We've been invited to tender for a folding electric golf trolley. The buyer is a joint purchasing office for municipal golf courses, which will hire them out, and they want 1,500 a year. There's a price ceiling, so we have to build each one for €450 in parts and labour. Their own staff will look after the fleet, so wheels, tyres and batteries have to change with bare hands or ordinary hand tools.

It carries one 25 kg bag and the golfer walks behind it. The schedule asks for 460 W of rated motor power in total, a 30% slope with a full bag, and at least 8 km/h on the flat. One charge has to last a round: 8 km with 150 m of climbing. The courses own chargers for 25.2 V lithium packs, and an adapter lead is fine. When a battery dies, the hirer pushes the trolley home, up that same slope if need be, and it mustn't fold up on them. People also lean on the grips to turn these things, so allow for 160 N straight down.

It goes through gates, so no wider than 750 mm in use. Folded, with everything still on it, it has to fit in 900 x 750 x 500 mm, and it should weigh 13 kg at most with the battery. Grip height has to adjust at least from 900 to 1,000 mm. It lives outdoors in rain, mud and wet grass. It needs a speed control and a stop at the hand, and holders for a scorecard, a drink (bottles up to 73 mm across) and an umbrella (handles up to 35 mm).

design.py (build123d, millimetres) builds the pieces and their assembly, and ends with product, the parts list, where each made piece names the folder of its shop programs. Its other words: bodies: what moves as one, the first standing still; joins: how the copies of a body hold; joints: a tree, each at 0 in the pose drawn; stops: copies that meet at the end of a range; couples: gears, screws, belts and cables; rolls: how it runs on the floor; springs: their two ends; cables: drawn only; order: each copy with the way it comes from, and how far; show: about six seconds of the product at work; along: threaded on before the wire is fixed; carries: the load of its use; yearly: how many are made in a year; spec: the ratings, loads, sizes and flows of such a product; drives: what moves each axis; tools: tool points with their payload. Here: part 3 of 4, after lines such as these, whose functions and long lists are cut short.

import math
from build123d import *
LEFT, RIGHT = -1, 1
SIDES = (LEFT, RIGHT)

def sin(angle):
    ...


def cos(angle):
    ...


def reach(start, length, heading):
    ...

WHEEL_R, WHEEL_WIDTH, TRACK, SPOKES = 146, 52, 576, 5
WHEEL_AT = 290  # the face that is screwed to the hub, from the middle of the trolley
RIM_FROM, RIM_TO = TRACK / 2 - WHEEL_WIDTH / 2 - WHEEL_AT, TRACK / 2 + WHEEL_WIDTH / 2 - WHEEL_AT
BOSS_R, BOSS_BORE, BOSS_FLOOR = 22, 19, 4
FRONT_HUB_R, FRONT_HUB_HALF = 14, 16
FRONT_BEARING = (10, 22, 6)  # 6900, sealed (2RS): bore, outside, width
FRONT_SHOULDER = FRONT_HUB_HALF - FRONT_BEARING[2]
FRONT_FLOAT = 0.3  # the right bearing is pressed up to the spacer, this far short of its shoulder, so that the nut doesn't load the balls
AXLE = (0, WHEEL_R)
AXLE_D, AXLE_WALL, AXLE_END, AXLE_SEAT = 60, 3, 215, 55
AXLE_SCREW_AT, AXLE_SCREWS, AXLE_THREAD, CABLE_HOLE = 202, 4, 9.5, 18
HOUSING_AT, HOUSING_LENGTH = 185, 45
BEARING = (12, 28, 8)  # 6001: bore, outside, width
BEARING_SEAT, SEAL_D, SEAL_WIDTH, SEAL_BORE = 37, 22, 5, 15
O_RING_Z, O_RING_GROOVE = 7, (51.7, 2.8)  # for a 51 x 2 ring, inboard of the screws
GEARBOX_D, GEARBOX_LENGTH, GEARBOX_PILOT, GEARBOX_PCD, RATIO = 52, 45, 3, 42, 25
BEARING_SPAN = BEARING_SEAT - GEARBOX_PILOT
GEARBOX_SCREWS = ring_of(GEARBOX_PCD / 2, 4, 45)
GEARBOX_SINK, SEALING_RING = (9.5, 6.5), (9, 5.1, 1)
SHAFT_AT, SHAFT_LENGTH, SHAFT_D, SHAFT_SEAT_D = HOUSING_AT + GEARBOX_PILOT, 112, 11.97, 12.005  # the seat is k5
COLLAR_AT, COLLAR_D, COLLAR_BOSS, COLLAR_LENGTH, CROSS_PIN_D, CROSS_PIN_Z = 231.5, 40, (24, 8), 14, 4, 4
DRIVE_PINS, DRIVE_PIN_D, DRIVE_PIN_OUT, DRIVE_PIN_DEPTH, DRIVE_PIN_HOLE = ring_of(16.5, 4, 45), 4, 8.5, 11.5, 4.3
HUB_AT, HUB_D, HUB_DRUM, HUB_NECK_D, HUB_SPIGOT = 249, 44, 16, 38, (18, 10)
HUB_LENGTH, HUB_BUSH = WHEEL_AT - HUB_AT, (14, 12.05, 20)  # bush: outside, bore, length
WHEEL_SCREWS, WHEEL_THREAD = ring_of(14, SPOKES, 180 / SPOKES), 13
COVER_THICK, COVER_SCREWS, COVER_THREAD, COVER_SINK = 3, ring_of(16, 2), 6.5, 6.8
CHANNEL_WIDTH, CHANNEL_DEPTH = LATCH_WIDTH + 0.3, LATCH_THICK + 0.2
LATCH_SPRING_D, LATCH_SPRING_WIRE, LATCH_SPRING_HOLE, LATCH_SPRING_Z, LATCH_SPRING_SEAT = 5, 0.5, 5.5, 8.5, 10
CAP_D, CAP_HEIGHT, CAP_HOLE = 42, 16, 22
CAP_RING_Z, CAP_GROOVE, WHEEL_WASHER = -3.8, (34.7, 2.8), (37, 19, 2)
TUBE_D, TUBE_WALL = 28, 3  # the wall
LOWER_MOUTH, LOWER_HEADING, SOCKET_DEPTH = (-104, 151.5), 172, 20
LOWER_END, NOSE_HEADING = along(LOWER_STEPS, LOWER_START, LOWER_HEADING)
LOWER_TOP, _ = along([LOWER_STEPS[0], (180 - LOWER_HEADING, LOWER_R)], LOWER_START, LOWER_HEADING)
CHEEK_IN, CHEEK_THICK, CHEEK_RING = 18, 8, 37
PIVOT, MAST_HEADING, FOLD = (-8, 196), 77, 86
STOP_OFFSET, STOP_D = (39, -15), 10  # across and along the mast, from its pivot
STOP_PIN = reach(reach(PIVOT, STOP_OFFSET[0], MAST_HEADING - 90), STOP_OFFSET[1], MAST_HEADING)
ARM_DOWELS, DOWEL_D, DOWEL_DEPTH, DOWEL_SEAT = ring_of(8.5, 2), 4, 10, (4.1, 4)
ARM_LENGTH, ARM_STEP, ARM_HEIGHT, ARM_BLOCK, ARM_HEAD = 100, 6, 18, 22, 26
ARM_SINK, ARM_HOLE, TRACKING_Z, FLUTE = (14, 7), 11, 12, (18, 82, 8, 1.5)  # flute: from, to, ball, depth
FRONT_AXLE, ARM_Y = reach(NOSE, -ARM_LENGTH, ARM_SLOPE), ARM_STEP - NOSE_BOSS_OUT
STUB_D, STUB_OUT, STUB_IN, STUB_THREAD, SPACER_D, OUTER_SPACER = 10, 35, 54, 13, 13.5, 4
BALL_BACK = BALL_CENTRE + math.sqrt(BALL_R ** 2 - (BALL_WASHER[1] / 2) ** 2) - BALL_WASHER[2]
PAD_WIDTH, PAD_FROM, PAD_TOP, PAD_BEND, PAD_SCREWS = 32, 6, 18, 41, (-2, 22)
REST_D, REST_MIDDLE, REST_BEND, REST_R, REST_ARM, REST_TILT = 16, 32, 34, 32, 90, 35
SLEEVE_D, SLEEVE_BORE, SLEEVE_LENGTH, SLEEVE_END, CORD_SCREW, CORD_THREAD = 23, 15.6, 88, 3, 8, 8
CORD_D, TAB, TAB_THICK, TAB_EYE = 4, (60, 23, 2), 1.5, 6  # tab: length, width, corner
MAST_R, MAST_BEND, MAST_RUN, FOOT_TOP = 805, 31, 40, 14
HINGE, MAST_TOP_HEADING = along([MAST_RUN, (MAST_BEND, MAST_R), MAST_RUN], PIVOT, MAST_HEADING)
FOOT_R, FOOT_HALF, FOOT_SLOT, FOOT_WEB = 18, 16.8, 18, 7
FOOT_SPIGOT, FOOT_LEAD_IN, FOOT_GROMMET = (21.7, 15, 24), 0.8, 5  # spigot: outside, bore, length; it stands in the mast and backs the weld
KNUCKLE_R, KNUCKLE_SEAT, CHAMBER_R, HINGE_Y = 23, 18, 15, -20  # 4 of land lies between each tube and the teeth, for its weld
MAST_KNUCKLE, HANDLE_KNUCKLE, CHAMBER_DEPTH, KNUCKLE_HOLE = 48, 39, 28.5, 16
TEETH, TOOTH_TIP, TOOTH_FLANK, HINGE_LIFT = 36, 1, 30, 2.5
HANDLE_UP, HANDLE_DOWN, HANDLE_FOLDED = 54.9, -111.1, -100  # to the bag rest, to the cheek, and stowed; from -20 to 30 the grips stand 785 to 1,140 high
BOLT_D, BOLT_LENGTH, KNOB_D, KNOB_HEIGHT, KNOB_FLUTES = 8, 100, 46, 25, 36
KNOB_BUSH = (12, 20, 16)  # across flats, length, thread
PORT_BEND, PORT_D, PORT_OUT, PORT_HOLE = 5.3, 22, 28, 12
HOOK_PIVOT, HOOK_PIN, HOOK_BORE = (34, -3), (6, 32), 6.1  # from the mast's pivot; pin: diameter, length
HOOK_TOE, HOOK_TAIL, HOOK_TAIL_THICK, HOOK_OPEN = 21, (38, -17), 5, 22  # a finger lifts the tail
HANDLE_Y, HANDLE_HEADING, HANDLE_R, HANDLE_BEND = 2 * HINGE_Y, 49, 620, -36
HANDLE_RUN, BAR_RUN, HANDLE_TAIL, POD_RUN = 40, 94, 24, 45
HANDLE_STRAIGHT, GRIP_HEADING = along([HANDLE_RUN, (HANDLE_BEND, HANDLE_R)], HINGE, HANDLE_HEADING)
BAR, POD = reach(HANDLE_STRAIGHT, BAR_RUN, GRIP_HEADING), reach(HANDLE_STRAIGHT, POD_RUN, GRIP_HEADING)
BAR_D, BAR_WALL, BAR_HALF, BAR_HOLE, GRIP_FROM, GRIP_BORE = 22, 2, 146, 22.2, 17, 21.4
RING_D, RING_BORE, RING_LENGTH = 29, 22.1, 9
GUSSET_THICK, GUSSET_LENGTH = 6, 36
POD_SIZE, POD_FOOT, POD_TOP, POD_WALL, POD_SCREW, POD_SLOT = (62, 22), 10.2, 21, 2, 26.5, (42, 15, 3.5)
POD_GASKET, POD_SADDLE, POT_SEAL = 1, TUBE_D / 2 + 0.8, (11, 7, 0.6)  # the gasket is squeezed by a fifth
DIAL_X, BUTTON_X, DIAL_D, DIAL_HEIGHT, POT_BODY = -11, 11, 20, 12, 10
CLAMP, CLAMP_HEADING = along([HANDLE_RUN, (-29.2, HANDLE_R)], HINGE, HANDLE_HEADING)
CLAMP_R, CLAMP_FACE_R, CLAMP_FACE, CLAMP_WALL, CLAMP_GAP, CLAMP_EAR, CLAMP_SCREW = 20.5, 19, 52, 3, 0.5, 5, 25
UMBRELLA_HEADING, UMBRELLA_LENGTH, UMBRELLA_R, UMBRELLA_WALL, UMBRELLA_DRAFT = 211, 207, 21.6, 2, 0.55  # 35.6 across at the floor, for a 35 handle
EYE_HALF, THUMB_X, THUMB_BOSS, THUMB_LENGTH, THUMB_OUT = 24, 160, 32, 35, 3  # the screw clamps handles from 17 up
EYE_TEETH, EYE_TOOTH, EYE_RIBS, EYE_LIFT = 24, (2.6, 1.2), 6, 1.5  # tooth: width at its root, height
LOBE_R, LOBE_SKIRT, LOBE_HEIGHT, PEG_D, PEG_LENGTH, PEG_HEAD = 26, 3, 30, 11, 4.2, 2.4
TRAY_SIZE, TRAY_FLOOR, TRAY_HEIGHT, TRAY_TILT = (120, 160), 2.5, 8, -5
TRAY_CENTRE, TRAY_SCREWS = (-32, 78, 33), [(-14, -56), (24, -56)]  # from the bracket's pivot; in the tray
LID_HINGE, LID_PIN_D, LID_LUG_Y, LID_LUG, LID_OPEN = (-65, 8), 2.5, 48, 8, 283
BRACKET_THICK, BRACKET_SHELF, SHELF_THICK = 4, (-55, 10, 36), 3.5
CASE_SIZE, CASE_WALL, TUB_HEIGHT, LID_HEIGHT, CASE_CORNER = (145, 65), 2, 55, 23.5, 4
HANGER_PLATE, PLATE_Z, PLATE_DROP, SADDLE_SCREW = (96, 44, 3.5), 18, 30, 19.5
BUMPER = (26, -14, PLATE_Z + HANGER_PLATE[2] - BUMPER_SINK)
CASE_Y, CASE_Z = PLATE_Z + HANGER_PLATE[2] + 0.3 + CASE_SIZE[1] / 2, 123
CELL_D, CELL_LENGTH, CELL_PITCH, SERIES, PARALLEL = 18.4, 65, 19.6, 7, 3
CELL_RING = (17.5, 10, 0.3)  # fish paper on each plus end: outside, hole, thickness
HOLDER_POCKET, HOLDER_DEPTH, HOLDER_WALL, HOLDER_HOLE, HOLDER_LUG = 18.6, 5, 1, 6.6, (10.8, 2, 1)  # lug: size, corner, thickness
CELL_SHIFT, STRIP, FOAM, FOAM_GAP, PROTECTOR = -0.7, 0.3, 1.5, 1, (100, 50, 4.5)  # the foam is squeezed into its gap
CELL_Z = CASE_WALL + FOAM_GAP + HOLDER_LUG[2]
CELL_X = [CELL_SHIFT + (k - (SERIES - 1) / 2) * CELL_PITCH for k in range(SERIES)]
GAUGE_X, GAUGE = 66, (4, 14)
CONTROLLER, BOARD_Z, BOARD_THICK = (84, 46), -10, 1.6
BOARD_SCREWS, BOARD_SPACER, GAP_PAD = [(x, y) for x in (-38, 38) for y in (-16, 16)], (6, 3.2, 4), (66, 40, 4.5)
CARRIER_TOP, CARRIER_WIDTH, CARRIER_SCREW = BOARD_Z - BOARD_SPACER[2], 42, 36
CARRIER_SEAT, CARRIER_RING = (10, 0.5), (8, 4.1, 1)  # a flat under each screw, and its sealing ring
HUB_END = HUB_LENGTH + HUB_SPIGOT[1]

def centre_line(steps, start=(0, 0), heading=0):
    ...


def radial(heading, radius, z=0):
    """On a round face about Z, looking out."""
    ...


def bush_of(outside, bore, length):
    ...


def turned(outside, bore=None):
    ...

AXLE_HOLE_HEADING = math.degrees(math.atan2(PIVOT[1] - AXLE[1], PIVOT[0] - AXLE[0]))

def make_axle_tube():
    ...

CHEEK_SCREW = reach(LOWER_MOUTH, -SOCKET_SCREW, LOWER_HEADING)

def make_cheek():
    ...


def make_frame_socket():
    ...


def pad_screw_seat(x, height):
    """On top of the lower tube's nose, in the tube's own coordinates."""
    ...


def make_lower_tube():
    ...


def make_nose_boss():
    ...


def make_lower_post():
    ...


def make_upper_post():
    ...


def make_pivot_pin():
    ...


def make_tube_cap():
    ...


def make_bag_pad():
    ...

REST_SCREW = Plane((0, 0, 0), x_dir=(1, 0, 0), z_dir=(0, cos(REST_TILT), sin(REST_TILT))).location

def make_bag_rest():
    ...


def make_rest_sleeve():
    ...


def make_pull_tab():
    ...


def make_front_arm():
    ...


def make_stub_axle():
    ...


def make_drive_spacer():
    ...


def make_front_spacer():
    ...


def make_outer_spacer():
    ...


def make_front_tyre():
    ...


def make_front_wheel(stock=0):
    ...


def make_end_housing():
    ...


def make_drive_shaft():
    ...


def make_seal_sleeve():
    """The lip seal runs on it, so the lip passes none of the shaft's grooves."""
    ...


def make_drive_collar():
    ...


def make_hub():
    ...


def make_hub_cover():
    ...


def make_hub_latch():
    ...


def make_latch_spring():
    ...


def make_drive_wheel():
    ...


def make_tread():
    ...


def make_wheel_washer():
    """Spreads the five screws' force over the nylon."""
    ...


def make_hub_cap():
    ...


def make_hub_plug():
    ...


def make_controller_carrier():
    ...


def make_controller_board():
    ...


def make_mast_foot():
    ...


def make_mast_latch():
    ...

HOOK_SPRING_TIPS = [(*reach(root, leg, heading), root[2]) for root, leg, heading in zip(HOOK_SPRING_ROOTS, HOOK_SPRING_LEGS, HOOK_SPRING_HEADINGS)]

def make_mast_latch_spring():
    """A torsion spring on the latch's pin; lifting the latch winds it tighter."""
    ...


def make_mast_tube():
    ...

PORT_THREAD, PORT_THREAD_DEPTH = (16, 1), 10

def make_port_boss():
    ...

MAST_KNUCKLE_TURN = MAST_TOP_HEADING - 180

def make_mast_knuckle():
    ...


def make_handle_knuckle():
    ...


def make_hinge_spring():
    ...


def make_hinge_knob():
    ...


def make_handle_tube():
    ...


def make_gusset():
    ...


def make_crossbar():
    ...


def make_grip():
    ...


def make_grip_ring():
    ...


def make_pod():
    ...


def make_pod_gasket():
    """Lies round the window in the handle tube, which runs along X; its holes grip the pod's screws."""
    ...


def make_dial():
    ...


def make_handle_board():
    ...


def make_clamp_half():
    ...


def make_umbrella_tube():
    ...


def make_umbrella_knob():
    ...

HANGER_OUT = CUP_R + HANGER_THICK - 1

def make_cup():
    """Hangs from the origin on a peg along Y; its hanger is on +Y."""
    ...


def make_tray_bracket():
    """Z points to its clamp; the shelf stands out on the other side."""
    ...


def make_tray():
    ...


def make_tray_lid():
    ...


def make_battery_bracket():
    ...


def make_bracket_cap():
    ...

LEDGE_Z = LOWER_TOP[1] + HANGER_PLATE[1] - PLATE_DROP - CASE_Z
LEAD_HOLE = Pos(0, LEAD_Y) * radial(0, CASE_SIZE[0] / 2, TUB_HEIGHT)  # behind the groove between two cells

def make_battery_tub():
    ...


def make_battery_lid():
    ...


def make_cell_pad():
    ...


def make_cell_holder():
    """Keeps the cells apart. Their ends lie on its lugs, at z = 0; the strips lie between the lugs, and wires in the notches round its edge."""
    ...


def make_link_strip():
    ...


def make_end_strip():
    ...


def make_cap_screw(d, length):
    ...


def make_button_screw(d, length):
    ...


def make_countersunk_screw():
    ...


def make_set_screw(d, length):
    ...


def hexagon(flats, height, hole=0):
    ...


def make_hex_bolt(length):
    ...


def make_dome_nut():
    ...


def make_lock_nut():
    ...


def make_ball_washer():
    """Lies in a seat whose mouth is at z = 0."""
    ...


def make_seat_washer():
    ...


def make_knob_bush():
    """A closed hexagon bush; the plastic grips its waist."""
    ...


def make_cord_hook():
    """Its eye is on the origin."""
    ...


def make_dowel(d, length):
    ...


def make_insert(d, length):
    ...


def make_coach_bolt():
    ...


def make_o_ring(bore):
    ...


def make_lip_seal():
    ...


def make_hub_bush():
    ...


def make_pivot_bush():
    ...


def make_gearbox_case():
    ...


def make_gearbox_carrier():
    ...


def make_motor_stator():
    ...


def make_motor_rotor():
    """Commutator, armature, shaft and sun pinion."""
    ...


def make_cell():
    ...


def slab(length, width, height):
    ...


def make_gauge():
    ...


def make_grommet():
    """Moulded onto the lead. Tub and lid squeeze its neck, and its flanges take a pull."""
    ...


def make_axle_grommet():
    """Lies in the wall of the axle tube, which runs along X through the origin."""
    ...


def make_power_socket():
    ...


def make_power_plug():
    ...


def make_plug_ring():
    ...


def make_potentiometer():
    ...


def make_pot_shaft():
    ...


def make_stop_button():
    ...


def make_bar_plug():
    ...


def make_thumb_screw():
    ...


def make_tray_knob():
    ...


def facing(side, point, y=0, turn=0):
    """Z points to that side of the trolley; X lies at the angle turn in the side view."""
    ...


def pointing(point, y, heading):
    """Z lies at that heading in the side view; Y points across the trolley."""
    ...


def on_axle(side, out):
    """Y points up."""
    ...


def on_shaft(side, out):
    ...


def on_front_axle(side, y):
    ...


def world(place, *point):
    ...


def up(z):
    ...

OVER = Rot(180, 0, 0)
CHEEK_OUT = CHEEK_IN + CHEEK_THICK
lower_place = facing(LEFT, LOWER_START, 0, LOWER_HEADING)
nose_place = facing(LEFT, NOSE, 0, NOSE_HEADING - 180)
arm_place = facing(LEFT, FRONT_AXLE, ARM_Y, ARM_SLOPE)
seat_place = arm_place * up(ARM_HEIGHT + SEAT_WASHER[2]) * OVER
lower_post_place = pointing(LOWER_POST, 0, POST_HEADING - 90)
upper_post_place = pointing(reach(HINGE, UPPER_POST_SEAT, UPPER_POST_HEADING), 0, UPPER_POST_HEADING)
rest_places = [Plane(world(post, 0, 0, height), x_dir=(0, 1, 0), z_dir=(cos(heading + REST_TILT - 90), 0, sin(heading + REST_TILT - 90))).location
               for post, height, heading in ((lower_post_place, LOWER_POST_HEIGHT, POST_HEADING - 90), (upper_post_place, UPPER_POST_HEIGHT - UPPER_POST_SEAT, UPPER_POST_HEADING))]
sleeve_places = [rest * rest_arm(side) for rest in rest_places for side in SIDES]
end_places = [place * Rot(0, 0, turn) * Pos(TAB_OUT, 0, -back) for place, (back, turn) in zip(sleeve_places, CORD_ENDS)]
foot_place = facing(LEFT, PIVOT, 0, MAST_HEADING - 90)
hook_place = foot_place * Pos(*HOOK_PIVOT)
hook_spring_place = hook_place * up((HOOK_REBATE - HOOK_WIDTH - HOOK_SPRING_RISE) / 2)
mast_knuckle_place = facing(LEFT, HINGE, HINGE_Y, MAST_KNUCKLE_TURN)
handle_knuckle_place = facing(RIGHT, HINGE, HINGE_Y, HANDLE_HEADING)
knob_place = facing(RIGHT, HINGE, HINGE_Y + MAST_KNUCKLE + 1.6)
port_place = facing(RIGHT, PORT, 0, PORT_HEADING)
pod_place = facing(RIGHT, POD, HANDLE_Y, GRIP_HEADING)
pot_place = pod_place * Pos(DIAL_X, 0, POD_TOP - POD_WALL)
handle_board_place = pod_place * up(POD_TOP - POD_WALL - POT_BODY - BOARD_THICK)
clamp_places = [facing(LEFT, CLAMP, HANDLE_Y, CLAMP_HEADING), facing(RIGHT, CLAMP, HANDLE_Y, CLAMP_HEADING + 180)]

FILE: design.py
umbrella_place = facing(LEFT, CLAMP, HANDLE_Y - CLAMP_FACE - EYE_HALF, UMBRELLA_HEADING)
lobe_place = facing(LEFT, CLAMP, HANDLE_Y - CLAMP_FACE - 2 * EYE_HALF - 1.6, -10)
cup_place = Pos(CLAMP[0], lobe_place.position.Y - LOBE_HEIGHT - 0.6 - HANGER_OUT, CLAMP[1] - 0.3)
tray_bracket_place = facing(LEFT, CLAMP, HANDLE_Y + CLAMP_FACE, TRAY_TILT)
tray_place = Pos(tray_bracket_place.position) * Rot(0, -TRAY_TILT, 0) * Pos(*TRAY_CENTRE)
saddle_place = facing(RIGHT, LOWER_TOP, 0, 180)
case_place = Pos(LOWER_TOP[0], CASE_Y, CASE_Z)
grommet_place = pointing(AXLE, 0, AXLE_HOLE_HEADING) * Rot(0, 0, 90)
board_place = Pos(AXLE[0], 0, AXLE[1] + BOARD_Z) * Rot(0, 0, 90)
CELL_TOP = CELL_Z + CELL_LENGTH
PROTECTOR_Z = CELL_TOP + HOLDER_LUG[2] + FOAM_GAP
cell_places = [case_place * Pos(x, (row - 1) * CELL_PITCH, CELL_Z) * (up(CELL_LENGTH) * OVER if k % 2 else Pos()) for k, x in enumerate(CELL_X) for row in range(PARALLEL)]
carrier_screw_places = [facing(LEFT, AXLE) * radial(-90, AXLE_D / 2 - CARRIER_SEAT[1], side * CARRIER_SCREW) for side in SIDES]

if __name__ == "__main__":
    cheek, pivot_pin, pivot_bush, tube_cap = make_cheek(), make_pivot_pin(), make_pivot_bush(), make_tube_cap()
    bag_rest, rest_sleeve, pull_tab, cord_hook = make_bag_rest(), make_rest_sleeve(), make_pull_tab(), make_cord_hook()
    end_housing, drive_shaft, drive_spacer, drive_collar = make_end_housing(), make_drive_shaft(), make_drive_spacer(), make_drive_collar()
    gearbox_case, gearbox_carrier, motor_stator, motor_rotor = make_gearbox_case(), make_gearbox_carrier(), make_motor_stator(), make_motor_rotor()
    hub, hub_cover, hub_latch, latch_spring = make_hub(), make_hub_cover(), make_hub_latch(), make_latch_spring()
    drive_wheel, tread, hub_cap, hub_plug = make_drive_wheel(), make_tread(), make_hub_cap(), make_hub_plug()
    grip, grip_ring, bar_plug, clamp_half, cell, cell_pad = make_grip(), make_grip_ring(), make_bar_plug(), make_clamp_half(), make_cell(), make_cell_pad()
    inner_ring, outer_ring = bush_of(17.1, BEARING[0], BEARING[2]), bush_of(BEARING[1], 17.7, BEARING[2])
    front_inner, front_outer = bush_of(13.8, FRONT_BEARING[0], FRONT_BEARING[2]), bush_of(FRONT_BEARING[1], 14.4, FRONT_BEARING[2])
    o_ring, cap_ring, sealing_ring, wheel_washer = make_o_ring(51), make_o_ring(34), bush_of(*SEALING_RING), make_wheel_washer()
    seal_sleeve, lip_seal, cross_pin, dome_nut = make_seal_sleeve(), make_lip_seal(), bush_of(CROSS_PIN_D, 2.4, COLLAR_BOSS[0]), make_dome_nut()
    m3x8, m4x10, m4x16 = make_button_screw(3, 8), make_button_screw(4, 10), make_button_screw(4, 16)
    m6x16, m6x25, m4x12, m5x50 = make_button_screw(6, 16), make_button_screw(6, 25), make_button_screw(4, 12), make_cap_screw(5, 50)
    wheel_screw, cover_screw, tracking_screw, ring_screw = make_cap_screw(4, 16), make_countersunk_screw(), make_set_screw(4, 6), make_set_screw(3, 3)
    drive_pin, arm_dowel, lid_pin = make_dowel(DRIVE_PIN_D, 18), make_dowel(DOWEL_D, 12), make_dowel(LID_PIN_D, 16)
    m4_nut, m6_washer, m4_insert, m6_insert = make_lock_nut(), bush_of(12, 6.4, 1.6), make_insert(4, 6), make_insert(6, 10)
    link_strip, end_strip, cell_holder, cell_ring = make_link_strip(), make_end_strip(), make_cell_holder(), bush_of(*CELL_RING)
    gusset, hub_bush, board_spacer, carrier_ring, m3x10 = make_gusset(), make_hub_bush(), bush_of(*BOARD_SPACER), bush_of(*CARRIER_RING), make_button_screw(3, 10)
    bearing_places = [on_shaft(side, SHAFT_AT + z) for side in SIDES for z in (0, BEARING_SPAN - BEARING[2])]
    gearbox_screw_places = [on_axle(side, HOUSING_AT + HOUSING_LENGTH - GEARBOX_SINK[1]) * Pos(x, y) for side in SIDES for x, y in GEARBOX_SCREWS]
    front_bearing_places = [on_front_axle(LEFT, -FRONT_SHOULDER), on_front_axle(RIGHT, FRONT_SHOULDER + FRONT_FLOAT)]

    assembly = Compound(children=[
        facing(LEFT, AXLE) * make_axle_tube(),  # Axle tube-1
        *[facing(LEFT, AXLE, y) * cheek for y in (-CHEEK_IN, CHEEK_OUT)],  # Cheek
        pointing(LOWER_MOUTH, 0, LOWER_HEADING - 180) * make_frame_socket(),  # Frame socket-1
        lower_place * make_lower_tube(),  # Lower tube-1
        nose_place * make_nose_boss(),  # Nose boss-1
        lower_post_place * make_lower_post(),  # Lower post-1
        *[facing(side, CHEEK_SCREW, side * CHEEK_OUT) * m6x16 for side in SIDES],  # Cheek screw
        facing(RIGHT, STOP_PIN, -25) * make_dowel(STOP_D, 50),  # Stop pin-1
        *[facing(side, PIVOT, side * CHEEK_OUT) * pivot_pin for side in SIDES],  # Pivot pin
        pointing(LOWER_END, 0, NOSE_HEADING) * tube_cap,  # Tube cap-1
        nose_place * make_bag_pad(),  # Bag pad-1
        *[lower_place * pad_screw_seat(x, PAD_TOP) * m3x8 for x in PAD_SCREWS],  # Pad screw
        *[place * bag_rest for place in rest_places],  # Bag rest
        *[place * REST_SCREW * up(REST_D / 2) * m6x25 for place in rest_places],  # Rest screw
        *[place * rest_sleeve for place in sleeve_places],  # Rest sleeve
        *[place * radial(0, SLEEVE_D / 2, -CORD_SCREW) * m4x10 for place in sleeve_places],  # Cord screw
        *[place * up(-TAB_THICK / 2) * pull_tab for place in end_places[::2]],  # Pull tab
        *[place * cord_hook for place in end_places[1::2]],  # Cord hook
        arm_place * make_front_arm(),  # Front arm-1
        arm_place * Pos(ARM_LENGTH, 0, ARM_HEIGHT - ARM_SINK[1]) * make_cap_screw(8, 20),  # Arm screw-1
        *[arm_place * Pos(ARM_LENGTH + x, y, ARM_STEP - 8.5) * arm_dowel for x, y in ARM_DOWELS],  # Arm dowel
        arm_place * make_stub_axle(),  # Stub axle-1
        *[arm_place * radial(side * 90, STUB_D / 2 + 6, TRACKING_Z) * tracking_screw for side in SIDES],  # Tracking screw
        *[place * make_ball_washer() for place in (arm_place, seat_place)],  # Ball washer
        seat_place * make_seat_washer(),  # Seat washer-1
        seat_place * up(BALL_BACK) * OVER * dome_nut,  # Cap nut-1
        on_front_axle(RIGHT, FRONT_HUB_HALF + FRONT_FLOAT + OUTER_SPACER) * dome_nut,  # Cap nut-2
        on_front_axle(RIGHT, -FRONT_SHOULDER) * make_front_spacer(),  # Front spacer-1
        on_front_axle(RIGHT, FRONT_HUB_HALF + FRONT_FLOAT) * make_outer_spacer(),  # Outer spacer-1
        *[place * front_inner for place in front_bearing_places],  # Front inner ring
        *[place * front_outer for place in front_bearing_places],  # Front outer ring
        on_front_axle(LEFT, 0) * make_front_wheel(),  # Front wheel-1
        on_front_axle(LEFT, 0) * make_front_tyre(),  # Front tyre-1
        grommet_place * make_axle_grommet(),  # Axle grommet-1
        facing(LEFT, AXLE) * make_controller_carrier(),  # Controller carrier-1
        board_place * make_controller_board(),  # Controller board-1
        board_place * up(-BOARD_SPACER[2]) * slab(*GAP_PAD),  # Thermal pad-1
        *[board_place * Pos(x, y, -BOARD_SPACER[2]) * board_spacer for x, y in BOARD_SCREWS],  # Board spacer
        *[board_place * Pos(x, y, BOARD_THICK) * m3x10 for x, y in BOARD_SCREWS],  # Board screw
        *[place * carrier_ring for place in carrier_screw_places],  # Carrier ring
        *[place * up(CARRIER_RING[2]) * m4x12 for place in carrier_screw_places],  # Carrier screw
        *[on_axle(side, HOUSING_AT) * end_housing for side in SIDES],  # End housing
        *[on_axle(side, HOUSING_AT + O_RING_Z) * o_ring for side in SIDES],  # O-ring
        *[on_axle(side, HOUSING_AT + HOUSING_LENGTH - SEAL_WIDTH) * lip_seal for side in SIDES],  # Lip seal
        *[on_axle(side, AXLE_SCREW_AT) * radial(k * 360 / AXLE_SCREWS, AXLE_D / 2) * m4x10 for side in SIDES for k in range(AXLE_SCREWS)],  # Axle screw
        *[on_axle(side, HOUSING_AT) * gearbox_case for side in SIDES],  # Gearbox case
        *[on_shaft(side, HOUSING_AT) * gearbox_carrier for side in SIDES],  # Gearbox carrier
        *[on_axle(side, HOUSING_AT - GEARBOX_LENGTH) * motor_stator for side in SIDES],  # Motor stator
        *[on_axle(side, HOUSING_AT - GEARBOX_LENGTH) * motor_rotor for side in SIDES],  # Motor rotor
        *[place * sealing_ring for place in gearbox_screw_places],  # Sealing ring
        *[place * up(SEALING_RING[2]) * m5x50 for place in gearbox_screw_places],  # Gearbox screw
        *[on_shaft(side, SHAFT_AT) * drive_shaft for side in SIDES],  # Drive shaft
        *[place * inner_ring for place in bearing_places],  # Inner ring
        *[place * outer_ring for place in bearing_places],  # Outer ring
        *[on_shaft(side, SHAFT_AT + BEARING[2]) * drive_spacer for side in SIDES],  # Drive spacer
        *[on_shaft(side, SHAFT_AT + BEARING_SPAN) * seal_sleeve for side in SIDES],  # Seal sleeve
        *[on_shaft(side, COLLAR_AT) * drive_collar for side in SIDES],  # Drive collar
        *[on_shaft(side, COLLAR_AT) * radial(0, -COLLAR_BOSS[0] / 2, CROSS_PIN_Z) * cross_pin for side in SIDES],  # Cross pin
        *[on_shaft(side, HUB_AT) * hub for side in SIDES],  # Hub
        *[on_shaft(side, HUB_AT + z) * hub_bush for side in SIDES for z in (CHANNEL_DEPTH, HUB_END - HUB_BUSH[2])],  # Hub bush
        *[on_shaft(side, HUB_AT) * OVER * hub_cover for side in SIDES],  # Hub cover
        *[on_shaft(side, HUB_AT - COVER_THICK) * OVER * Pos(x, y, -0.04) * cover_screw for side in SIDES for x, y in COVER_SCREWS],  # Cover screw
        *[on_shaft(side, HUB_AT - DRIVE_PIN_OUT) * Pos(x, y) * drive_pin for side in SIDES for x, y in DRIVE_PINS],  # Drive pin
        *[on_shaft(side, HUB_AT + 0.1) * hub_latch for side in SIDES],  # Hub latch
        *[on_shaft(side, HUB_AT) * radial(90, LATCH_SPRING_SEAT, LATCH_SPRING_Z) * latch_spring for side in SIDES],  # Latch spring
        *[on_shaft(side, WHEEL_AT) * drive_wheel for side in SIDES],  # Drive wheel
        *[facing(LEFT, AXLE, side * TRACK / 2) * tread for side in SIDES],  # Tread
        *[on_shaft(side, WHEEL_AT + BOSS_FLOOR) * wheel_washer for side in SIDES],  # Wheel washer
        *[on_shaft(side, WHEEL_AT + RIM_TO + CAP_RING_Z) * cap_ring for side in SIDES],  # Cap ring
        *[on_shaft(side, WHEEL_AT + BOSS_FLOOR + WHEEL_WASHER[2]) * Pos(x, y) * wheel_screw for side in SIDES for x, y in WHEEL_SCREWS],  # Wheel screw
        *[on_shaft(side, WHEEL_AT + RIM_TO) * hub_cap for side in SIDES],  # Hub cap
        *[on_shaft(side, WHEEL_AT + RIM_TO + CAP_HEIGHT) * hub_plug for side in SIDES],  # Hub plug
        foot_place * make_mast_foot(),  # Mast foot-1
        foot_place * radial(90, FOOT_TOP - FOOT_WEB) * bush_of(CABLE_HOLE + 0.5, FOOT_SPIGOT[1] - 1, FOOT_GROMMET),  # Foot grommet-1
        *[facing(side, PIVOT, side * FOOT_HALF) * pivot_bush for side in SIDES],  # Pivot bush
        hook_place * make_mast_latch(),  # Mast latch-1
        hook_spring_place * make_mast_latch_spring(),  # Mast latch spring-1
        hook_place * up(-HOOK_PIN[1] / 2) * make_dowel(*HOOK_PIN),  # Mast latch pin-1
        facing(LEFT, reach(PIVOT, FOOT_TOP, MAST_HEADING), 0, MAST_HEADING) * make_mast_tube(),  # Mast tube-1
        port_place * make_port_boss(),  # Port boss-1
        port_place * up(TUBE_D / 2 - 6) * bush_of(PORT_HOLE + 0.4, PORT_HOLE - 2, 7),  # Port grommet-1
        port_place * up(PORT_OUT) * make_power_socket(),  # Power socket-1
        port_place * up(PORT_OUT + 2) * make_power_plug(),  # Power plug-1
        port_place * up(PORT_OUT + 3) * make_plug_ring(),  # Plug ring-1
        mast_knuckle_place * make_mast_knuckle(),  # Mast knuckle-1
        upper_post_place * make_upper_post(),  # Upper post-1
        *[place * radial(0, KNUCKLE_SEAT - 4, HINGE_Y) * bush_of(KNUCKLE_HOLE + 0.5, KNUCKLE_HOLE - 3, 8) for place in (mast_knuckle_place, handle_knuckle_place)],  # Hinge grommet
        mast_knuckle_place * up(-CHAMBER_DEPTH) * make_hinge_spring(),  # Hinge spring-1
        handle_knuckle_place * make_handle_knuckle(),  # Handle knuckle-1
        handle_knuckle_place * up(-HANDLE_KNUCKLE) * OVER * make_coach_bolt(),  # Hinge bolt-1
        knob_place * up(-1.6) * bush_of(16, 8.4, 1.6),  # Hinge washer-1
        knob_place * make_hinge_knob(),  # Hinge knob-1
        knob_place * make_knob_bush(),  # Knob insert-1
        facing(LEFT, reach(HINGE, KNUCKLE_SEAT, HANDLE_HEADING), HANDLE_Y, HANDLE_HEADING) * make_handle_tube(),  # Handle tube-1
        facing(LEFT, HINGE, HANDLE_Y + GUSSET_THICK / 2, HANDLE_HEADING) * gusset,  # Gusset-1
        facing(LEFT, HINGE, GUSSET_THICK / 2, MAST_KNUCKLE_TURN) * gusset,  # Gusset-2
        facing(LEFT, BAR, HANDLE_Y) * make_crossbar(),  # Crossbar-1
        pointing(reach(BAR, HANDLE_TAIL, GRIP_HEADING), HANDLE_Y, GRIP_HEADING) * tube_cap,  # Tube cap-2
        *[facing(side, BAR, HANDLE_Y + side * GRIP_FROM) * grip for side in SIDES],  # Grip
        *[facing(side, BAR, HANDLE_Y + side * (BAR_HALF - RING_LENGTH)) * grip_ring for side in SIDES],  # Grip ring
        *[facing(side, BAR, HANDLE_Y + side * (BAR_HALF - RING_LENGTH / 2)) * radial(0, BAR_D / 2 + 3) * ring_screw for side in SIDES],  # Ring screw
        *[facing(side, BAR, HANDLE_Y + side * BAR_HALF) * bar_plug for side in SIDES],  # Bar plug
        pod_place * make_pod(),  # Pod-1
        pod_place * make_pod_gasket(),  # Pod gasket-1
        *[pod_place * Pos(side * POD_SCREW, 0, POD_TOP) * m3x10 for side in SIDES],  # Pod screw
        pot_place * make_potentiometer(),  # Potentiometer-1
        pot_place * make_pot_shaft(),  # Pot shaft-1
        pot_place * up(POD_WALL) * bush_of(*POT_SEAL),  # Pot seal-1
        pot_place * up(POD_WALL + POT_SEAL[2] - 0.1) * hexagon(10, 2, 7),  # Pot nut-1
        pot_place * up(POD_WALL + 0.5) * make_dial(),  # Dial-1
        pod_place * Pos(BUTTON_X, 0, POD_TOP) * make_stop_button(),  # Stop button-1
        pod_place * Pos(BUTTON_X, 0, POD_TOP - POD_WALL - 2) * hexagon(14, 2, 12),  # Button nut-1
        handle_board_place * make_handle_board(),  # Handle board-1
        *[place * clamp_half for place in clamp_places],  # Clamp half
        *[place * Pos(0, -side * CLAMP_SCREW, CLAMP_EAR) * m4x16 for place, side in zip(clamp_places, SIDES)],  # Clamp screw
        *[place * Pos(0, side * CLAMP_SCREW, CLAMP_EAR) * m4_nut for place, side in zip(clamp_places, SIDES)],  # Clamp nut
        clamp_places[0] * up(CLAMP_FACE - 4) * OVER * make_hex_bolt(65),  # Umbrella bolt-1
        clamp_places[1] * up(CLAMP_FACE - 4) * OVER * make_hex_bolt(20),  # Tray bolt-1
        umbrella_place * make_umbrella_tube(),  # Umbrella tube-1
        umbrella_place * Pos(THUMB_X, 0, THUMB_BOSS) * m6_insert,  # Accessory insert-1
        umbrella_place * Pos(THUMB_X, 0, THUMB_BOSS + THUMB_OUT) * make_thumb_screw(),  # Thumb screw-1
        lobe_place * up(-1.6) * m6_washer,  # Accessory washer-1
        lobe_place * make_umbrella_knob(),  # Umbrella knob-1
        lobe_place * OVER * m6_insert,  # Accessory insert-2
        cup_place * make_cup(),  # Cup-1
        tray_bracket_place * make_tray_bracket(),  # Tray bracket-1
        tray_bracket_place * OVER * up(BRACKET_THICK) * m6_washer,  # Accessory washer-2
        tray_bracket_place * OVER * up(BRACKET_THICK + 1.6) * make_tray_knob(),  # Tray knob-1
        tray_place * make_tray(),  # Tray-1
        *[tray_place * Pos(x, y, TRAY_FLOOR) * m4x12 for x, y in TRAY_SCREWS],  # Tray screw
        *[tray_place * Pos(x, y, -3.2) * OVER * m4_nut for x, y in TRAY_SCREWS],  # Tray nut
        tray_place * make_tray_lid(),  # Tray lid-1
        *[tray_place * Pos(LID_HINGE[0], 0, LID_HINGE[1]) * radial(side * 90, LID_LUG_Y - LID_LUG / 2 + 0.3) * lid_pin for side in SIDES],  # Lid pin
        saddle_place * make_battery_bracket(),  # Battery bracket-1
        saddle_place * Pos(BUMPER) * OVER * turned([(4.2, -3), (5, 0)]),  # Battery bumper-1
        facing(LEFT, LOWER_TOP) * make_bracket_cap(),  # Bracket cap-1
        *[saddle_place * Pos(0, side * SADDLE_SCREW, CLAMP_GAP) * OVER * m4_insert for side in SIDES],  # Bracket insert
        *[facing(LEFT, LOWER_TOP) * Pos(0, side * SADDLE_SCREW, CLAMP_EAR) * m4x12 for side in SIDES],  # Bracket screw
        case_place * make_battery_tub(),  # Battery tub-1
        case_place * up(TUB_HEIGHT) * make_battery_lid(),  # Battery lid-1
        *[case_place * Pos(CELL_SHIFT, 0, z) * cell_pad for z in (CASE_WALL, PROTECTOR_Z - FOAM_GAP, PROTECTOR_Z + PROTECTOR[2])],  # Cell pad
        *[case_place * Pos(CELL_SHIFT, 0, z) * Rot(0, turn, 0) * cell_holder for z, turn in ((CELL_Z, 0), (CELL_TOP, 180))],  # Cell holder
        *[place * cell for place in cell_places],  # Cell
        *[place * up(CELL_LENGTH - CELL_RING[2]) * cell_ring for place in cell_places],  # Cell ring
        *[case_place * Pos(CELL_X[k] + CELL_PITCH / 2, 0, CELL_TOP if k % 2 else CELL_Z - STRIP) * link_strip for k in range(SERIES - 1)],  # Link strip
        case_place * Pos(CELL_X[0], 0, CELL_TOP + STRIP) * Rot(0, 180, 0) * end_strip,  # End strip-1
        case_place * Pos(CELL_X[-1], 0, CELL_Z - STRIP) * end_strip,  # End strip-2
        case_place * Pos(CELL_SHIFT, 0, PROTECTOR_Z) * slab(*PROTECTOR),  # Protection board-1
        case_place * Pos(GAUGE_X, 0, TUB_HEIGHT + LID_HEIGHT - CASE_WALL) * make_gauge(),  # Charge gauge-1
        case_place * LEAD_HOLE * make_grommet(),  # Grommet-1
    ])


# ---- The product
def copies(piece, *numbers):
    return [f"{piece}-{k}" for k in numbers]


def one(number, *pieces):
    return [f"{piece}-{number}" for piece in pieces]


def share(piece, count, number):
    """The copies that belong to drive 1 (left) or 2 (right)."""
    return copies(piece, *range((number - 1) * count + 1, number * count + 1))


def spot(point, y=0):
    return [point[0], y, point[1]]


def toward(heading):
    return [cos(heading), 0, sin(heading)]

def made(name, material, finish, **more):
    return {name: {"folder": name.lower().replace(" ", "_"), "material": material, "finish": finish, **more}}


def bought(name, what, finish="stainless steel", **more):
    return {name: {"bought": what, "finish": finish, **more}}


def thread(male, d, pitch, start, end):
    return {"male": male, "d": d, "pitch": pitch, "from": list(start), "to": list(end)}


def put(names, way_in=None, travel=60, **more):
    return {"put": [names] if isinstance(names, str) else names, **({"from": list(way_in), "travel": travel} if way_in else {}), **more}


def group(name, *steps):
    return {"group": name, "steps": list(steps)}


def cable(d, finish, points, first=None, last=None):
    """Through (body, point) pairs; first and last fix its direction at the ends."""
    spots = [Vector(point) for _, point in points]
    legs = [(b - a).normalized() for a, b in zip(spots, spots[1:])]
    ways = [Vector(first) if first else legs[0], *[a + b for a, b in zip(legs, legs[1:])], Vector(last) if last else legs[-1]]
    return {"d": d, "finish": finish, "through": [[body, list(at), list(direction.normalized())] for (body, _), at, direction in zip(points, spots, ways)]}


def on(body, place, *points):
    return [(body, world(place, *point)) for point in points]


def inside(body, steps, start, heading, y, offset, count, first, last):
    """Points along a bent tube, offset (in its plane, across it) from the middle."""
    line = centre_line(steps, start, heading)
    shares = [(first + (line.length - first - last) * k / (count - 1)) / line.length for k in range(count)]
    return [(body, ((line @ u).X - offset[0] * (line % u).Y, y + offset[1], (line @ u).Y + offset[0] * (line % u).X)) for u in shares]


ALUMINIUM, STAINLESS, HARD_STAINLESS, NYLON = "aluminium 6061-T6", "stainless steel 303", "stainless steel 420", "PA6-GF30"
SILVER, BLACK, RUBBER = "#c6c9cc paint", "#1d1e21 plastic", "black rubber"
GEARMOTOR = "DC motor 24 V 230 W 4400 rpm with planetary gearbox 25:1"
POT = "rotary potentiometer 10k, 9 mm, vertical, sealed D shaft, 270 degrees"
PLUG = "2-pole round power plug 35 A with M16x1 coupling ring"
ACROSS, UP, DOWN = [0, -1, 0], [0, 0, 1], [0, 0, -1]
DRIVES = [(1, "left", LEFT), (2, "right", RIGHT)]

pieces = {}
for name in ("Axle tube", "Cheek", "Frame socket", "Lower tube", "Nose boss", "Lower post", "Front arm", "Mast foot", "Mast tube", "Mast knuckle",
             "Upper post", "Handle knuckle", "Handle tube", "Gusset", "Crossbar"):
    pieces |= made(name, ALUMINIUM, SILVER)
for name in ("Tube cap", "Front spacer", "Outer spacer", "Controller carrier", "End housing", "Drive spacer", "Hub cap", "Grip ring"):
    pieces |= made(name, ALUMINIUM, "aluminium")
for name in ("Front wheel", "Drive wheel", "Hinge knob", "Clamp half", "Umbrella knob", "Tray bracket", "Battery bracket", "Bracket cap"):
    pieces |= made(name, NYLON, BLACK)
for name in ("Pod", "Umbrella tube"):
    pieces |= made(name, "ASA", BLACK)
for name in ("Bag pad", "Rest sleeve", "Grip", "Pod gasket"):
    pieces |= made(name, "rubber EPDM", RUBBER)
for entry in (
    made("Port boss", ALUMINIUM, SILVER), made("Bag rest", ALUMINIUM, "black paint"),
    made("Hub", ALUMINIUM, "black paint"), made("Hub cover", ALUMINIUM, "black paint"),
    made("Pivot pin", STAINLESS, "stainless steel"), made("Stub axle", STAINLESS, "stainless steel", threads=[thread(True, STUB_D, 1.5, (0, 0, z), (0, 0, z - math.copysign(STUB_THREAD, z))) for z in (STUB_OUT, -STUB_IN)]),
    made("Drive shaft", HARD_STAINLESS, "stainless steel"), made("Seal sleeve", STAINLESS, "stainless steel"), made("Drive collar", "steel C45", "blackened steel"),
    made("Wheel washer", "stainless steel 304", "stainless steel"), made("Hub latch", "stainless steel 304", "stainless steel"), made("Latch spring", "stainless steel 304", "stainless steel"), made("Hinge spring", "stainless steel 304", "stainless steel"),
    made("Tread", "rubber NR", RUBBER), made("Front tyre", "rubber NR", RUBBER), made("Cup", "PP", "#2b2d30 plastic"), made("Tray lid", "PC", "clear"),
    made("Battery tub", "PC-ABS V0", BLACK), made("Battery lid", "PC-ABS V0", BLACK), made("Cell holder", "PC-ABS V0", BLACK), made("Cell pad", "foam", RUBBER), made("Pull tab", "fabric", "black fabric"),
    made("Link strip", "steel DC01", "nickel"), made("End strip", "steel DC01", "nickel"), made("Tray", "ASA", "#74777b plastic"), made("Hub plug", "TPE", BLACK), made("Dial", "TPE", BLACK),
    made("Controller board", "FR4", "green plastic"), made("Handle board", "FR4", "green plastic"),
    made("Mast latch", HARD_STAINLESS, "stainless steel"), made("Mast latch spring", "stainless spring steel 301", "stainless steel"),
    bought("Cheek screw", "ISO7380 M6x16"), bought("Rest screw", "ISO7380 M6x25"), bought("Pad screw", "ISO7380 M3x8"), bought("Cord screw", "ISO7380 M4x10"),
    bought("Carrier screw", "ISO7380 M4x12"), bought("Axle screw", "ISO7380 M4x10"), bought("Board screw", "ISO7380 M3x10"), bought("Pod screw", "ISO7380 M3x10"),
    bought("Clamp screw", "ISO7380 M4x16"), bought("Tray screw", "ISO7380 M4x12"), bought("Bracket screw", "ISO7380 M4x12"), bought("Arm screw", "ISO4762 M8x20"),
    bought("Gearbox screw", "ISO4762 M5x50"), bought("Wheel screw", "ISO4762 M4x16"), bought("Cover screw", "ISO10642 M3x8"), bought("Tracking screw", "ISO4026 M4x6"),
    bought("Ring screw", "ISO4026 M3x3"), bought("Umbrella bolt", "ISO4017 M6x65"), bought("Tray bolt", "ISO4017 M6x20"), bought("Cap nut", "DIN1587 M10"),
    bought("Clamp nut", "ISO10511 M4"), bought("Tray nut", "ISO10511 M4"), bought("Hinge washer", "ISO7089 M8"), bought("Accessory washer", "ISO7089 M6"),
    bought("Stop pin", "hardened dowel pin ISO 8734 10 x 50", material=HARD_STAINLESS, grams=30), bought("Mast latch pin", "hardened dowel pin ISO 8734 6 x 32", material=HARD_STAINLESS, grams=7),
    bought("Lid pin", "grooved pin ISO 8740 2.5 x 16", material=STAINLESS, grams=0.6),
    bought("Arm dowel", "hardened dowel pin ISO 8734 4 x 12", material=HARD_STAINLESS, grams=1.2), bought("Drive pin", "hardened dowel pin ISO 8734 4 x 18", material=HARD_STAINLESS, grams=1.8),
    bought("Ball washer", "spherical washer DIN 6319 C 10.5", material=STAINLESS, grams=5), bought("Seat washer", "conical seat DIN 6319 D 12", material=STAINLESS, grams=6),
    bought("Sealing ring", "sealing ring DIN 7603 A 5 x 9 x 1", "aluminium", material="aluminium 1050-H14", grams=0.1),
    bought("Carrier ring", "sealing ring DIN 7603 A 4 x 8 x 1", "aluminium", material="aluminium 1050-H14", grams=0.1),
    bought("Board spacer", "nylon spacer 6 x 3.2 x 4", "white plastic", material="PA6", grams=0.1),
    bought("Pot seal", "panel sealing washer 7 x 11 x 0.6", RUBBER, material="rubber NBR", grams=0.1),
    bought("Cord hook", "hook for 4 mm elastic cord", BLACK, material="PA6", grams=1), bought("Battery bumper", "FOOT 10x3", RUBBER), bought("Cap ring", "ORING 34x2", RUBBER),
    bought("Knob insert", "closed threaded bush M8 for moulding in, hexagon 12 x 20", "brass", material="brass C360", grams=13, threads=[thread(False, BOLT_D, 1.25, (0, 0, 0), (0, 0, KNOB_BUSH[2]))]),
    bought("Accessory insert", "INSERT M6x10", "brass"), bought("Bracket insert", "INSERT M4x6", "brass"),
    bought("Inner ring", "BEARING 6001"), bought("Outer ring", "BEARING 6001"), bought("Front inner ring", "BEARING 6900"), bought("Front outer ring", "BEARING 6900"),
    bought("O-ring", "ORING 51x2", RUBBER), bought("Cell", "lithium-ion cell 18650, 3.6 V 3 Ah 15 A, steel can in a PET sleeve", "#3f8f62 plastic", material="steel DC01", grams=46),
    bought("Cell ring", "self-adhesive fish paper insulating ring 17.5 x 10 x 0.3", "#6f8577 paint", material="card", grams=0.05),
    bought("Cross pin", "spring pin ISO 8752 4 x 24", material="spring steel", grams=1.5),
    bought("Lip seal", "radial shaft seal 15 x 22 x 5", RUBBER, material="rubber NBR", grams=2),
    bought("Hub bush", "polymer plain bush 12 x 14 x 20", "#55585c plastic", material="acetal (POM)", grams=1.2),
    bought("Pivot bush", "flanged polymer plain bush 10 x 12 x 7", "#55585c plastic", material="acetal (POM)", grams=1),
    bought("Hinge bolt", "coach bolt DIN 603 M8x100", material="stainless steel 304", grams=45, threads=[thread(True, BOLT_D, 1.25, (0, 0, 22 - BOLT_LENGTH), (0, 0, -BOLT_LENGTH))]),
    bought("Gearbox case", GEARMOTOR, "steel", material="steel C45", grams=270, threads=[thread(False, 5, 0.8, (x, y, 0), (x, y, -13)) for x, y in GEARBOX_SCREWS]),
    bought("Gearbox carrier", GEARMOTOR, "steel", material="case-hardening steel 16MnCr5", grams=240),
    bought("Motor stator", GEARMOTOR, "zinc steel", material="steel DC01", grams=380), bought("Motor rotor", GEARMOTOR, "copper", material="steel C45", grams=300),
    bought("Thermal pad", "insulating silicone gap pad 66 x 40 x 4.5, 3 W/mK", "#6f8fb0 plastic", material="silicone", grams=26),
    bought("Power socket", "2-pole round power socket 35 A, M16x1", "chrome", material="brass C360", grams=14, threads=[thread(True, *PORT_THREAD, (0, 0, 0), (0, 0, -8)), thread(True, *PORT_THREAD, (0, 0, 3), (0, 0, 9))]),
    bought("Power plug", PLUG, BLACK, material="PA6", grams=16), bought("Plug ring", PLUG, "chrome", material="brass C360", grams=7, threads=[thread(False, *PORT_THREAD, (0, 0, 0), (0, 0, 6))]),
    bought("Potentiometer", POT, "steel", material="PBT-GF30", grams=4, threads=[thread(True, 7, 0.75, (0, 0, 0), (0, 0, 5))]), bought("Pot shaft", POT, "aluminium", material=ALUMINIUM, grams=1),
    bought("Pot nut", "panel nut M7x0.75", material="brass C360", grams=1, threads=[thread(False, 7, 0.75, (0, 0, 0), (0, 0, 2))]),
    bought("Stop button", "sealed push button switch 12 mm, normally closed, with blue LED, 24 V 1 A", material="stainless steel 304", grams=7, threads=[thread(True, 12, 0.75, (0, 0, 0), (0, 0, -POT_BODY - POD_WALL))]),
    bought("Button nut", "panel nut M12x0.75", material="brass C360", grams=1, threads=[thread(False, 12, 0.75, (0, 0, 0), (0, 0, 2))]),
    bought("Bar plug", "ribbed end plug for 22 x 2 tube", "#85888c plastic", material="LDPE", grams=3),
    bought("Thumb screw", f"three-lobe thumb screw M6x{THUMB_LENGTH}", BLACK, material="PA6", grams=12, threads=[thread(True, 6, 1, (0, 0, 0), (0, 0, -THUMB_LENGTH))]),
    bought("Tray knob", "three-lobe clamping knob M6", BLACK, material="PA6", grams=14, threads=[thread(False, 6, 1, (0, 0, 0), (0, 0, 14))]),
    bought("Protection board", "7S lithium protection board 25.2 V 30 A with fuse, balancing and thermistor", "green plastic", material="FR4", grams=45),
    bought("Charge gauge", "LED charge gauge 7S 25.2 V", "#9fe8c8 plastic", material="PC", grams=2),
    bought("Axle grommet", "slit sealing grommet for three cables, for an 18 mm hole in 3 mm wall", RUBBER, material="rubber EPDM", grams=1),
    bought("Foot grommet", "sleeve grommet for an 18 mm hole, 5 long", RUBBER, material="rubber EPDM", grams=1),
    bought("Hinge grommet", "sleeve grommet for a 16 mm hole, 8 long", RUBBER, material="rubber EPDM", grams=0.5),
    bought("Port grommet", "sleeve grommet for a 12 mm hole, 7 long", RUBBER, material="rubber EPDM", grams=0.3),
    bought("Grommet", "strain relief grommet, moulded onto a 7.5 mm lead of 2 x 2.5 mm2", RUBBER, material="rubber EPDM", grams=2),
):
    pieces |= entry

CELLS, CELL_RINGS = (copies(piece, *range(1, SERIES * PARALLEL + 1)) for piece in ("Cell", "Cell ring"))
bodies = {
    "frame": ["Axle tube-1"],
    "front wheel": ["Front wheel-1", "Front tyre-1", *copies("Front outer ring", 1, 2)],
    "mast": [*one(1, "Mast foot", "Foot grommet", "Mast tube", "Port boss", "Port grommet", "Power socket", "Power plug", "Plug ring", "Mast knuckle", "Upper post", "Hinge grommet", "Hinge spring", "Hinge washer", "Mast latch pin", "Mast latch spring"),
             *copies("Pivot bush", 1, 2), *one(2, "Gusset", "Bag rest", "Rest screw", "Pull tab", "Cord hook"), *copies("Rest sleeve", 3, 4), *copies("Cord screw", 3, 4)],
    "mast latch": ["Mast latch-1"],
    "handle": [*one(1, "Handle knuckle", "Hinge bolt", "Handle tube", "Gusset", "Crossbar", "Pod", "Pod gasket", "Potentiometer", "Pot seal", "Pot nut", "Stop button", "Button nut", "Handle board", "Umbrella bolt", "Tray bolt"),
               *one(2, "Hinge grommet", "Tube cap", "Accessory washer"), *[name for k in (1, 2) for name in one(k, "Grip", "Grip ring", "Ring screw", "Bar plug", "Pod screw", "Clamp half", "Clamp screw", "Clamp nut")]],
    "hinge knob": one(1, "Hinge knob", "Knob insert"),
    "dial": one(1, "Dial", "Pot shaft"),
    "umbrella holder": one(1, "Umbrella tube", "Accessory insert", "Accessory washer"),
    "thumb screw": ["Thumb screw-1"],
    "umbrella knob": ["Umbrella knob-1", "Accessory insert-2"],
    "cup": ["Cup-1"],
    "tray": [*one(1, "Tray bracket", "Tray"), *[name for k in (1, 2) for name in one(k, "Tray screw", "Tray nut", "Lid pin")]],
    "tray knob": ["Tray knob-1"],
    "tray lid": ["Tray lid-1"],
    "battery": [*one(1, "Battery tub", "Battery lid", "Protection board", "Charge gauge", "Grommet"), *CELLS, *CELL_RINGS, *copies("Cell holder", 1, 2),
                *copies("Cell pad", 1, 2, 3), *copies("Link strip", *range(1, SERIES)), *copies("End strip", 1, 2)],
}

# Frame, mast and handle are TIG-welded: fillets, and a butt weld through the wall on the mast foot's spigot.
# The tubes are bought and bent in T4. Each weldment is aged to T6, 8 h at 175 C with no quench, before it is reamed, toothed, tapped and coated.
# The battery case is welded ultrasonically, its nickel-plated strips by spot welds. Screws in tapped metal have a sealing threadlocker.
joins = [
    *[[cheek_copy, other, "weld"] for cheek_copy in copies("Cheek", 1, 2) for other in ("Axle tube-1", "Frame socket-1")],
    *[["Lower tube-1", other, "weld"] for other in one(1, "Frame socket", "Nose boss", "Lower post")],
    *[["Mast tube-1", other, "weld"] for other in one(1, "Mast foot", "Port boss", "Mast knuckle")], ["Upper post-1", "Mast knuckle-1", "weld"],
    *[["Handle tube-1", other, "weld"] for other in one(1, "Handle knuckle", "Crossbar", "Gusset")], ["Gusset-1", "Handle knuckle-1", "weld"],
    *[["Gusset-2", other, "weld"] for other in one(1, "Mast tube", "Mast knuckle")],
    ["Tube cap-1", "Lower tube-1", "glue"], ["Tube cap-2", "Handle tube-1", "glue"], ["Hinge grommet-1", "Mast knuckle-1", "press"], ["Hinge grommet-2", "Handle knuckle-1", "press"],
    ["Mast latch pin-1", "Mast foot-1", "press"],
    ["Foot grommet-1", "Mast foot-1", "press"], ["Port grommet-1", "Mast tube-1", "press"], ["Front tyre-1", "Front wheel-1", "press"], ["Hinge knob-1", "Knob insert-1", "overmould"], ["Dial-1", "Pot shaft-1", "press"],
    ["Accessory insert-1", "Umbrella tube-1", "press"], ["Accessory insert-2", "Umbrella knob-1", "press"],
    ["Potentiometer-1", "Handle board-1", "solder"], ["Stop button-1", "Handle board-1", "solder"],
    ["Battery lid-1", "Battery tub-1", "weld"], ["Charge gauge-1", "Battery lid-1", "glue"],
    *[[f"Link strip-{k}", name, "weld"] for k in range(1, SERIES) for name in CELLS[(k - 1) * PARALLEL:(k + 1) * PARALLEL]],
    *[[f"End strip-{k}", name, "weld"] for k, column in ((1, CELLS[:PARALLEL]), (2, CELLS[-PARALLEL:])) for name in column],
    # The square neck and the hexagon heads are push fits that stop the bolts turning; their knobs hold them home
    ["Hinge bolt-1", "Handle knuckle-1", "press"], ["Umbrella bolt-1", "Clamp half-1", "press"], ["Tray bolt-1", "Clamp half-2", "press"],
    # Gap pad, cell rings, cell pads and bumper are self-adhesive.
    *[[ring, name, "glue"] for ring, name in zip(CELL_RINGS, CELLS)],
    ["Battery bumper-1", "Battery bracket-1", "glue"], ["Thermal pad-1", "Controller carrier-1", "glue"], ["Cell pad-1", "Battery tub-1", "glue"], ["Cell pad-2", "Cell holder-2", "glue"], ["Cell pad-2", "Protection board-1", "glue"], ["Cell pad-3", "Protection board-1", "glue"],
]
for k in (1, 2):
    joins += [
        [f"Pivot pin-{k}", f"Cheek-{k}", "press"], ["Stop pin-1", f"Cheek-{k}", "press"], [f"Pivot bush-{k}", "Mast foot-1", "press"], [f"Arm dowel-{k}", "Nose boss-1", "press"],
        [f"Front outer ring-{k}", "Front wheel-1", "press"], [f"Lip seal-{k}", f"End housing-{k}", "press"], [f"Cross pin-{k}", f"Drive collar-{k}", "press"], [f"Cross pin-{k}", f"Drive shaft-{k}", "press"],
        *[[name, f"Drive shaft-{k}", "press"] for name in share("Inner ring", 2, k)], *[[name, f"Hub-{k}", "press"] for name in share("Drive pin", 4, k) + share("Hub bush", 2, k)],
        # Retaining compound seals the sleeve on its shaft.
        [f"Seal sleeve-{k}", f"Drive shaft-{k}", "glue"],
        # The tread is stretched on; the cap's O-ring is squeezed by a fifth, and lets it be pulled off by hand
        [f"Tread-{k}", f"Drive wheel-{k}", "press"], [f"Cap ring-{k}", f"Hub cap-{k}", "press"], [f"Cap ring-{k}", f"Drive wheel-{k}", "press"], [f"Hub plug-{k}", f"Hub cap-{k}", "press"],
        [f"Grip-{k}", "Crossbar-1", "press"], [f"Bar plug-{k}", "Crossbar-1", "press"],
        [f"Lid pin-{k}", "Tray-1", "press"], [f"Bracket insert-{k}", "Battery bracket-1", "press"],
    ]


def joint(name, kind, parent, child, at, axis, **more):
    return {"name": name, "type": kind, "on": parent, "moves": child, "at": list(at), "axis": list(axis), **more}


KNOB_SLACK, UMBRELLA_SLACK = 360 * HINGE_LIFT / 1.25, 360 * EYE_LIFT
joints = [
    joint("front wheel", "hinge", "frame", "front wheel", spot(FRONT_AXLE), ACROSS),
    # As the mast opens, the latch rides over the stop pin and snaps under it. Lifting its tail frees the mast to fold.
    joint("mast fold", "hinge", "frame", "mast", spot(PIVOT), ACROSS, range=[0, FOLD], after={"mast latch": HOOK_OPEN}, holds_by=["Mast latch-1", "Stop pin-1"]),
    joint("mast latch", "hinge", "mast", "mast latch", world(hook_place, 0, 0, 0), ACROSS, range=[0, HOOK_OPEN]),
    joint("handle", "turn-slide", "mast", "handle", spot(HINGE, HINGE_Y), ACROSS, range={"slide": [0, HINGE_LIFT], "turn": [HANDLE_DOWN, HANDLE_UP]},
          after={"hinge knob": KNOB_SLACK, "handle.slide": HINGE_LIFT}, holds_by=["Handle knuckle-1", "Mast knuckle-1"]),
    joint("hinge knob", "screw", "handle", "hinge knob", world(knob_place, 0, 0, 0), [0, 1, 0], pitch=1.25, range=[0, 3600], comes_out=True),
    joint("speed dial", "hinge", "handle", "dial", world(pot_place, 0, 0, 0), ACROSS, range=[0, 270]),
    # This much frees the holder; once the cup is lifted off its keyhole, the knob screws right off
    joint("umbrella knob", "screw", "handle", "umbrella knob", world(lobe_place, 0, 0, 0), ACROSS, pitch=1, range=[0, UMBRELLA_SLACK]),
    joint("umbrella holder", "turn-slide", "handle", "umbrella holder", world(umbrella_place, 0, 0, 0), ACROSS, range={"slide": [0, EYE_LIFT], "turn": [-180, 145]},
          after={"umbrella knob": UMBRELLA_SLACK, "umbrella holder.slide": EYE_LIFT}, holds_by=["Umbrella tube-1", "Clamp half-1"]),
    joint("thumb screw", "screw", "umbrella holder", "thumb screw", world(umbrella_place, THUMB_X, 0, THUMB_BOSS), ACROSS, pitch=1, range=[-360 * THUMB_OUT, 360 * (THUMB_LENGTH - THUMB_OUT)], comes_out=True),
    joint("cup", "hinge", "umbrella knob", "cup", world(lobe_place, 0, 0, LOBE_HEIGHT + PEG_LENGTH / 2), ACROSS, slack=True),
    joint("tray knob", "screw", "handle", "tray knob", world(tray_bracket_place, 0, 0, -BRACKET_THICK - 1.6), [0, 1, 0], pitch=1, range=[0, 3800], comes_out=True),
    joint("tray", "hinge", "handle", "tray", world(tray_bracket_place, 0, 0, 0), ACROSS, after={"tray knob": 180}, holds_by=["Tray bracket-1", "Clamp half-2"]),
    joint("tray lid", "hinge", "tray", "tray lid", world(tray_place, LID_HINGE[0], 0, LID_HINGE[1]), ACROSS, range=[0, LID_OPEN], holds_by="hand"),
    joint("battery", "slide", "frame", "battery", world(case_place, 0, 0, LEDGE_Z), UP, range=[0, 45], comes_out=True, holds_by=["Battery bumper-1", "Battery tub-1"]),
]
couples, drives, springs = [], [], [{"copy": "Hinge spring-1", "from": ["mast", world(mast_knuckle_place, 0, 0, -CHAMBER_DEPTH)], "to": ["handle", world(handle_knuckle_place, 0, 0, -CHAMBER_DEPTH)]}]
springs += [{"copy": "Mast latch spring-1", "from": ["mast", world(hook_spring_place, *HOOK_SPRING_TIPS[0])], "to": ["mast latch", world(hook_spring_place, *HOOK_SPRING_TIPS[1])]}]
stops = [
    {"joint": "mast fold", "at": 0, "between": ["Mast foot-1", "Stop pin-1"]}, {"joint": "mast fold", "at": FOLD, "between": ["Mast knuckle-1", "Bag pad-1"]},
    *[{"joint": "mast latch", "at": at, "between": ["Mast latch-1", "Mast foot-1"]} for at in (0, HOOK_OPEN)],
    {"joint": "handle.turn", "at": HANDLE_UP, "between": ["Handle tube-1", "Bag rest-2"]}, {"joint": "handle.turn", "at": HANDLE_DOWN, "between": ["Grip-2", "Cheek-2"]},
    {"joint": "tray lid", "at": 0, "between": ["Tray lid-1", "Tray-1"]}, {"joint": "battery", "at": 0, "between": ["Battery tub-1", "Battery bracket-1"]},
]
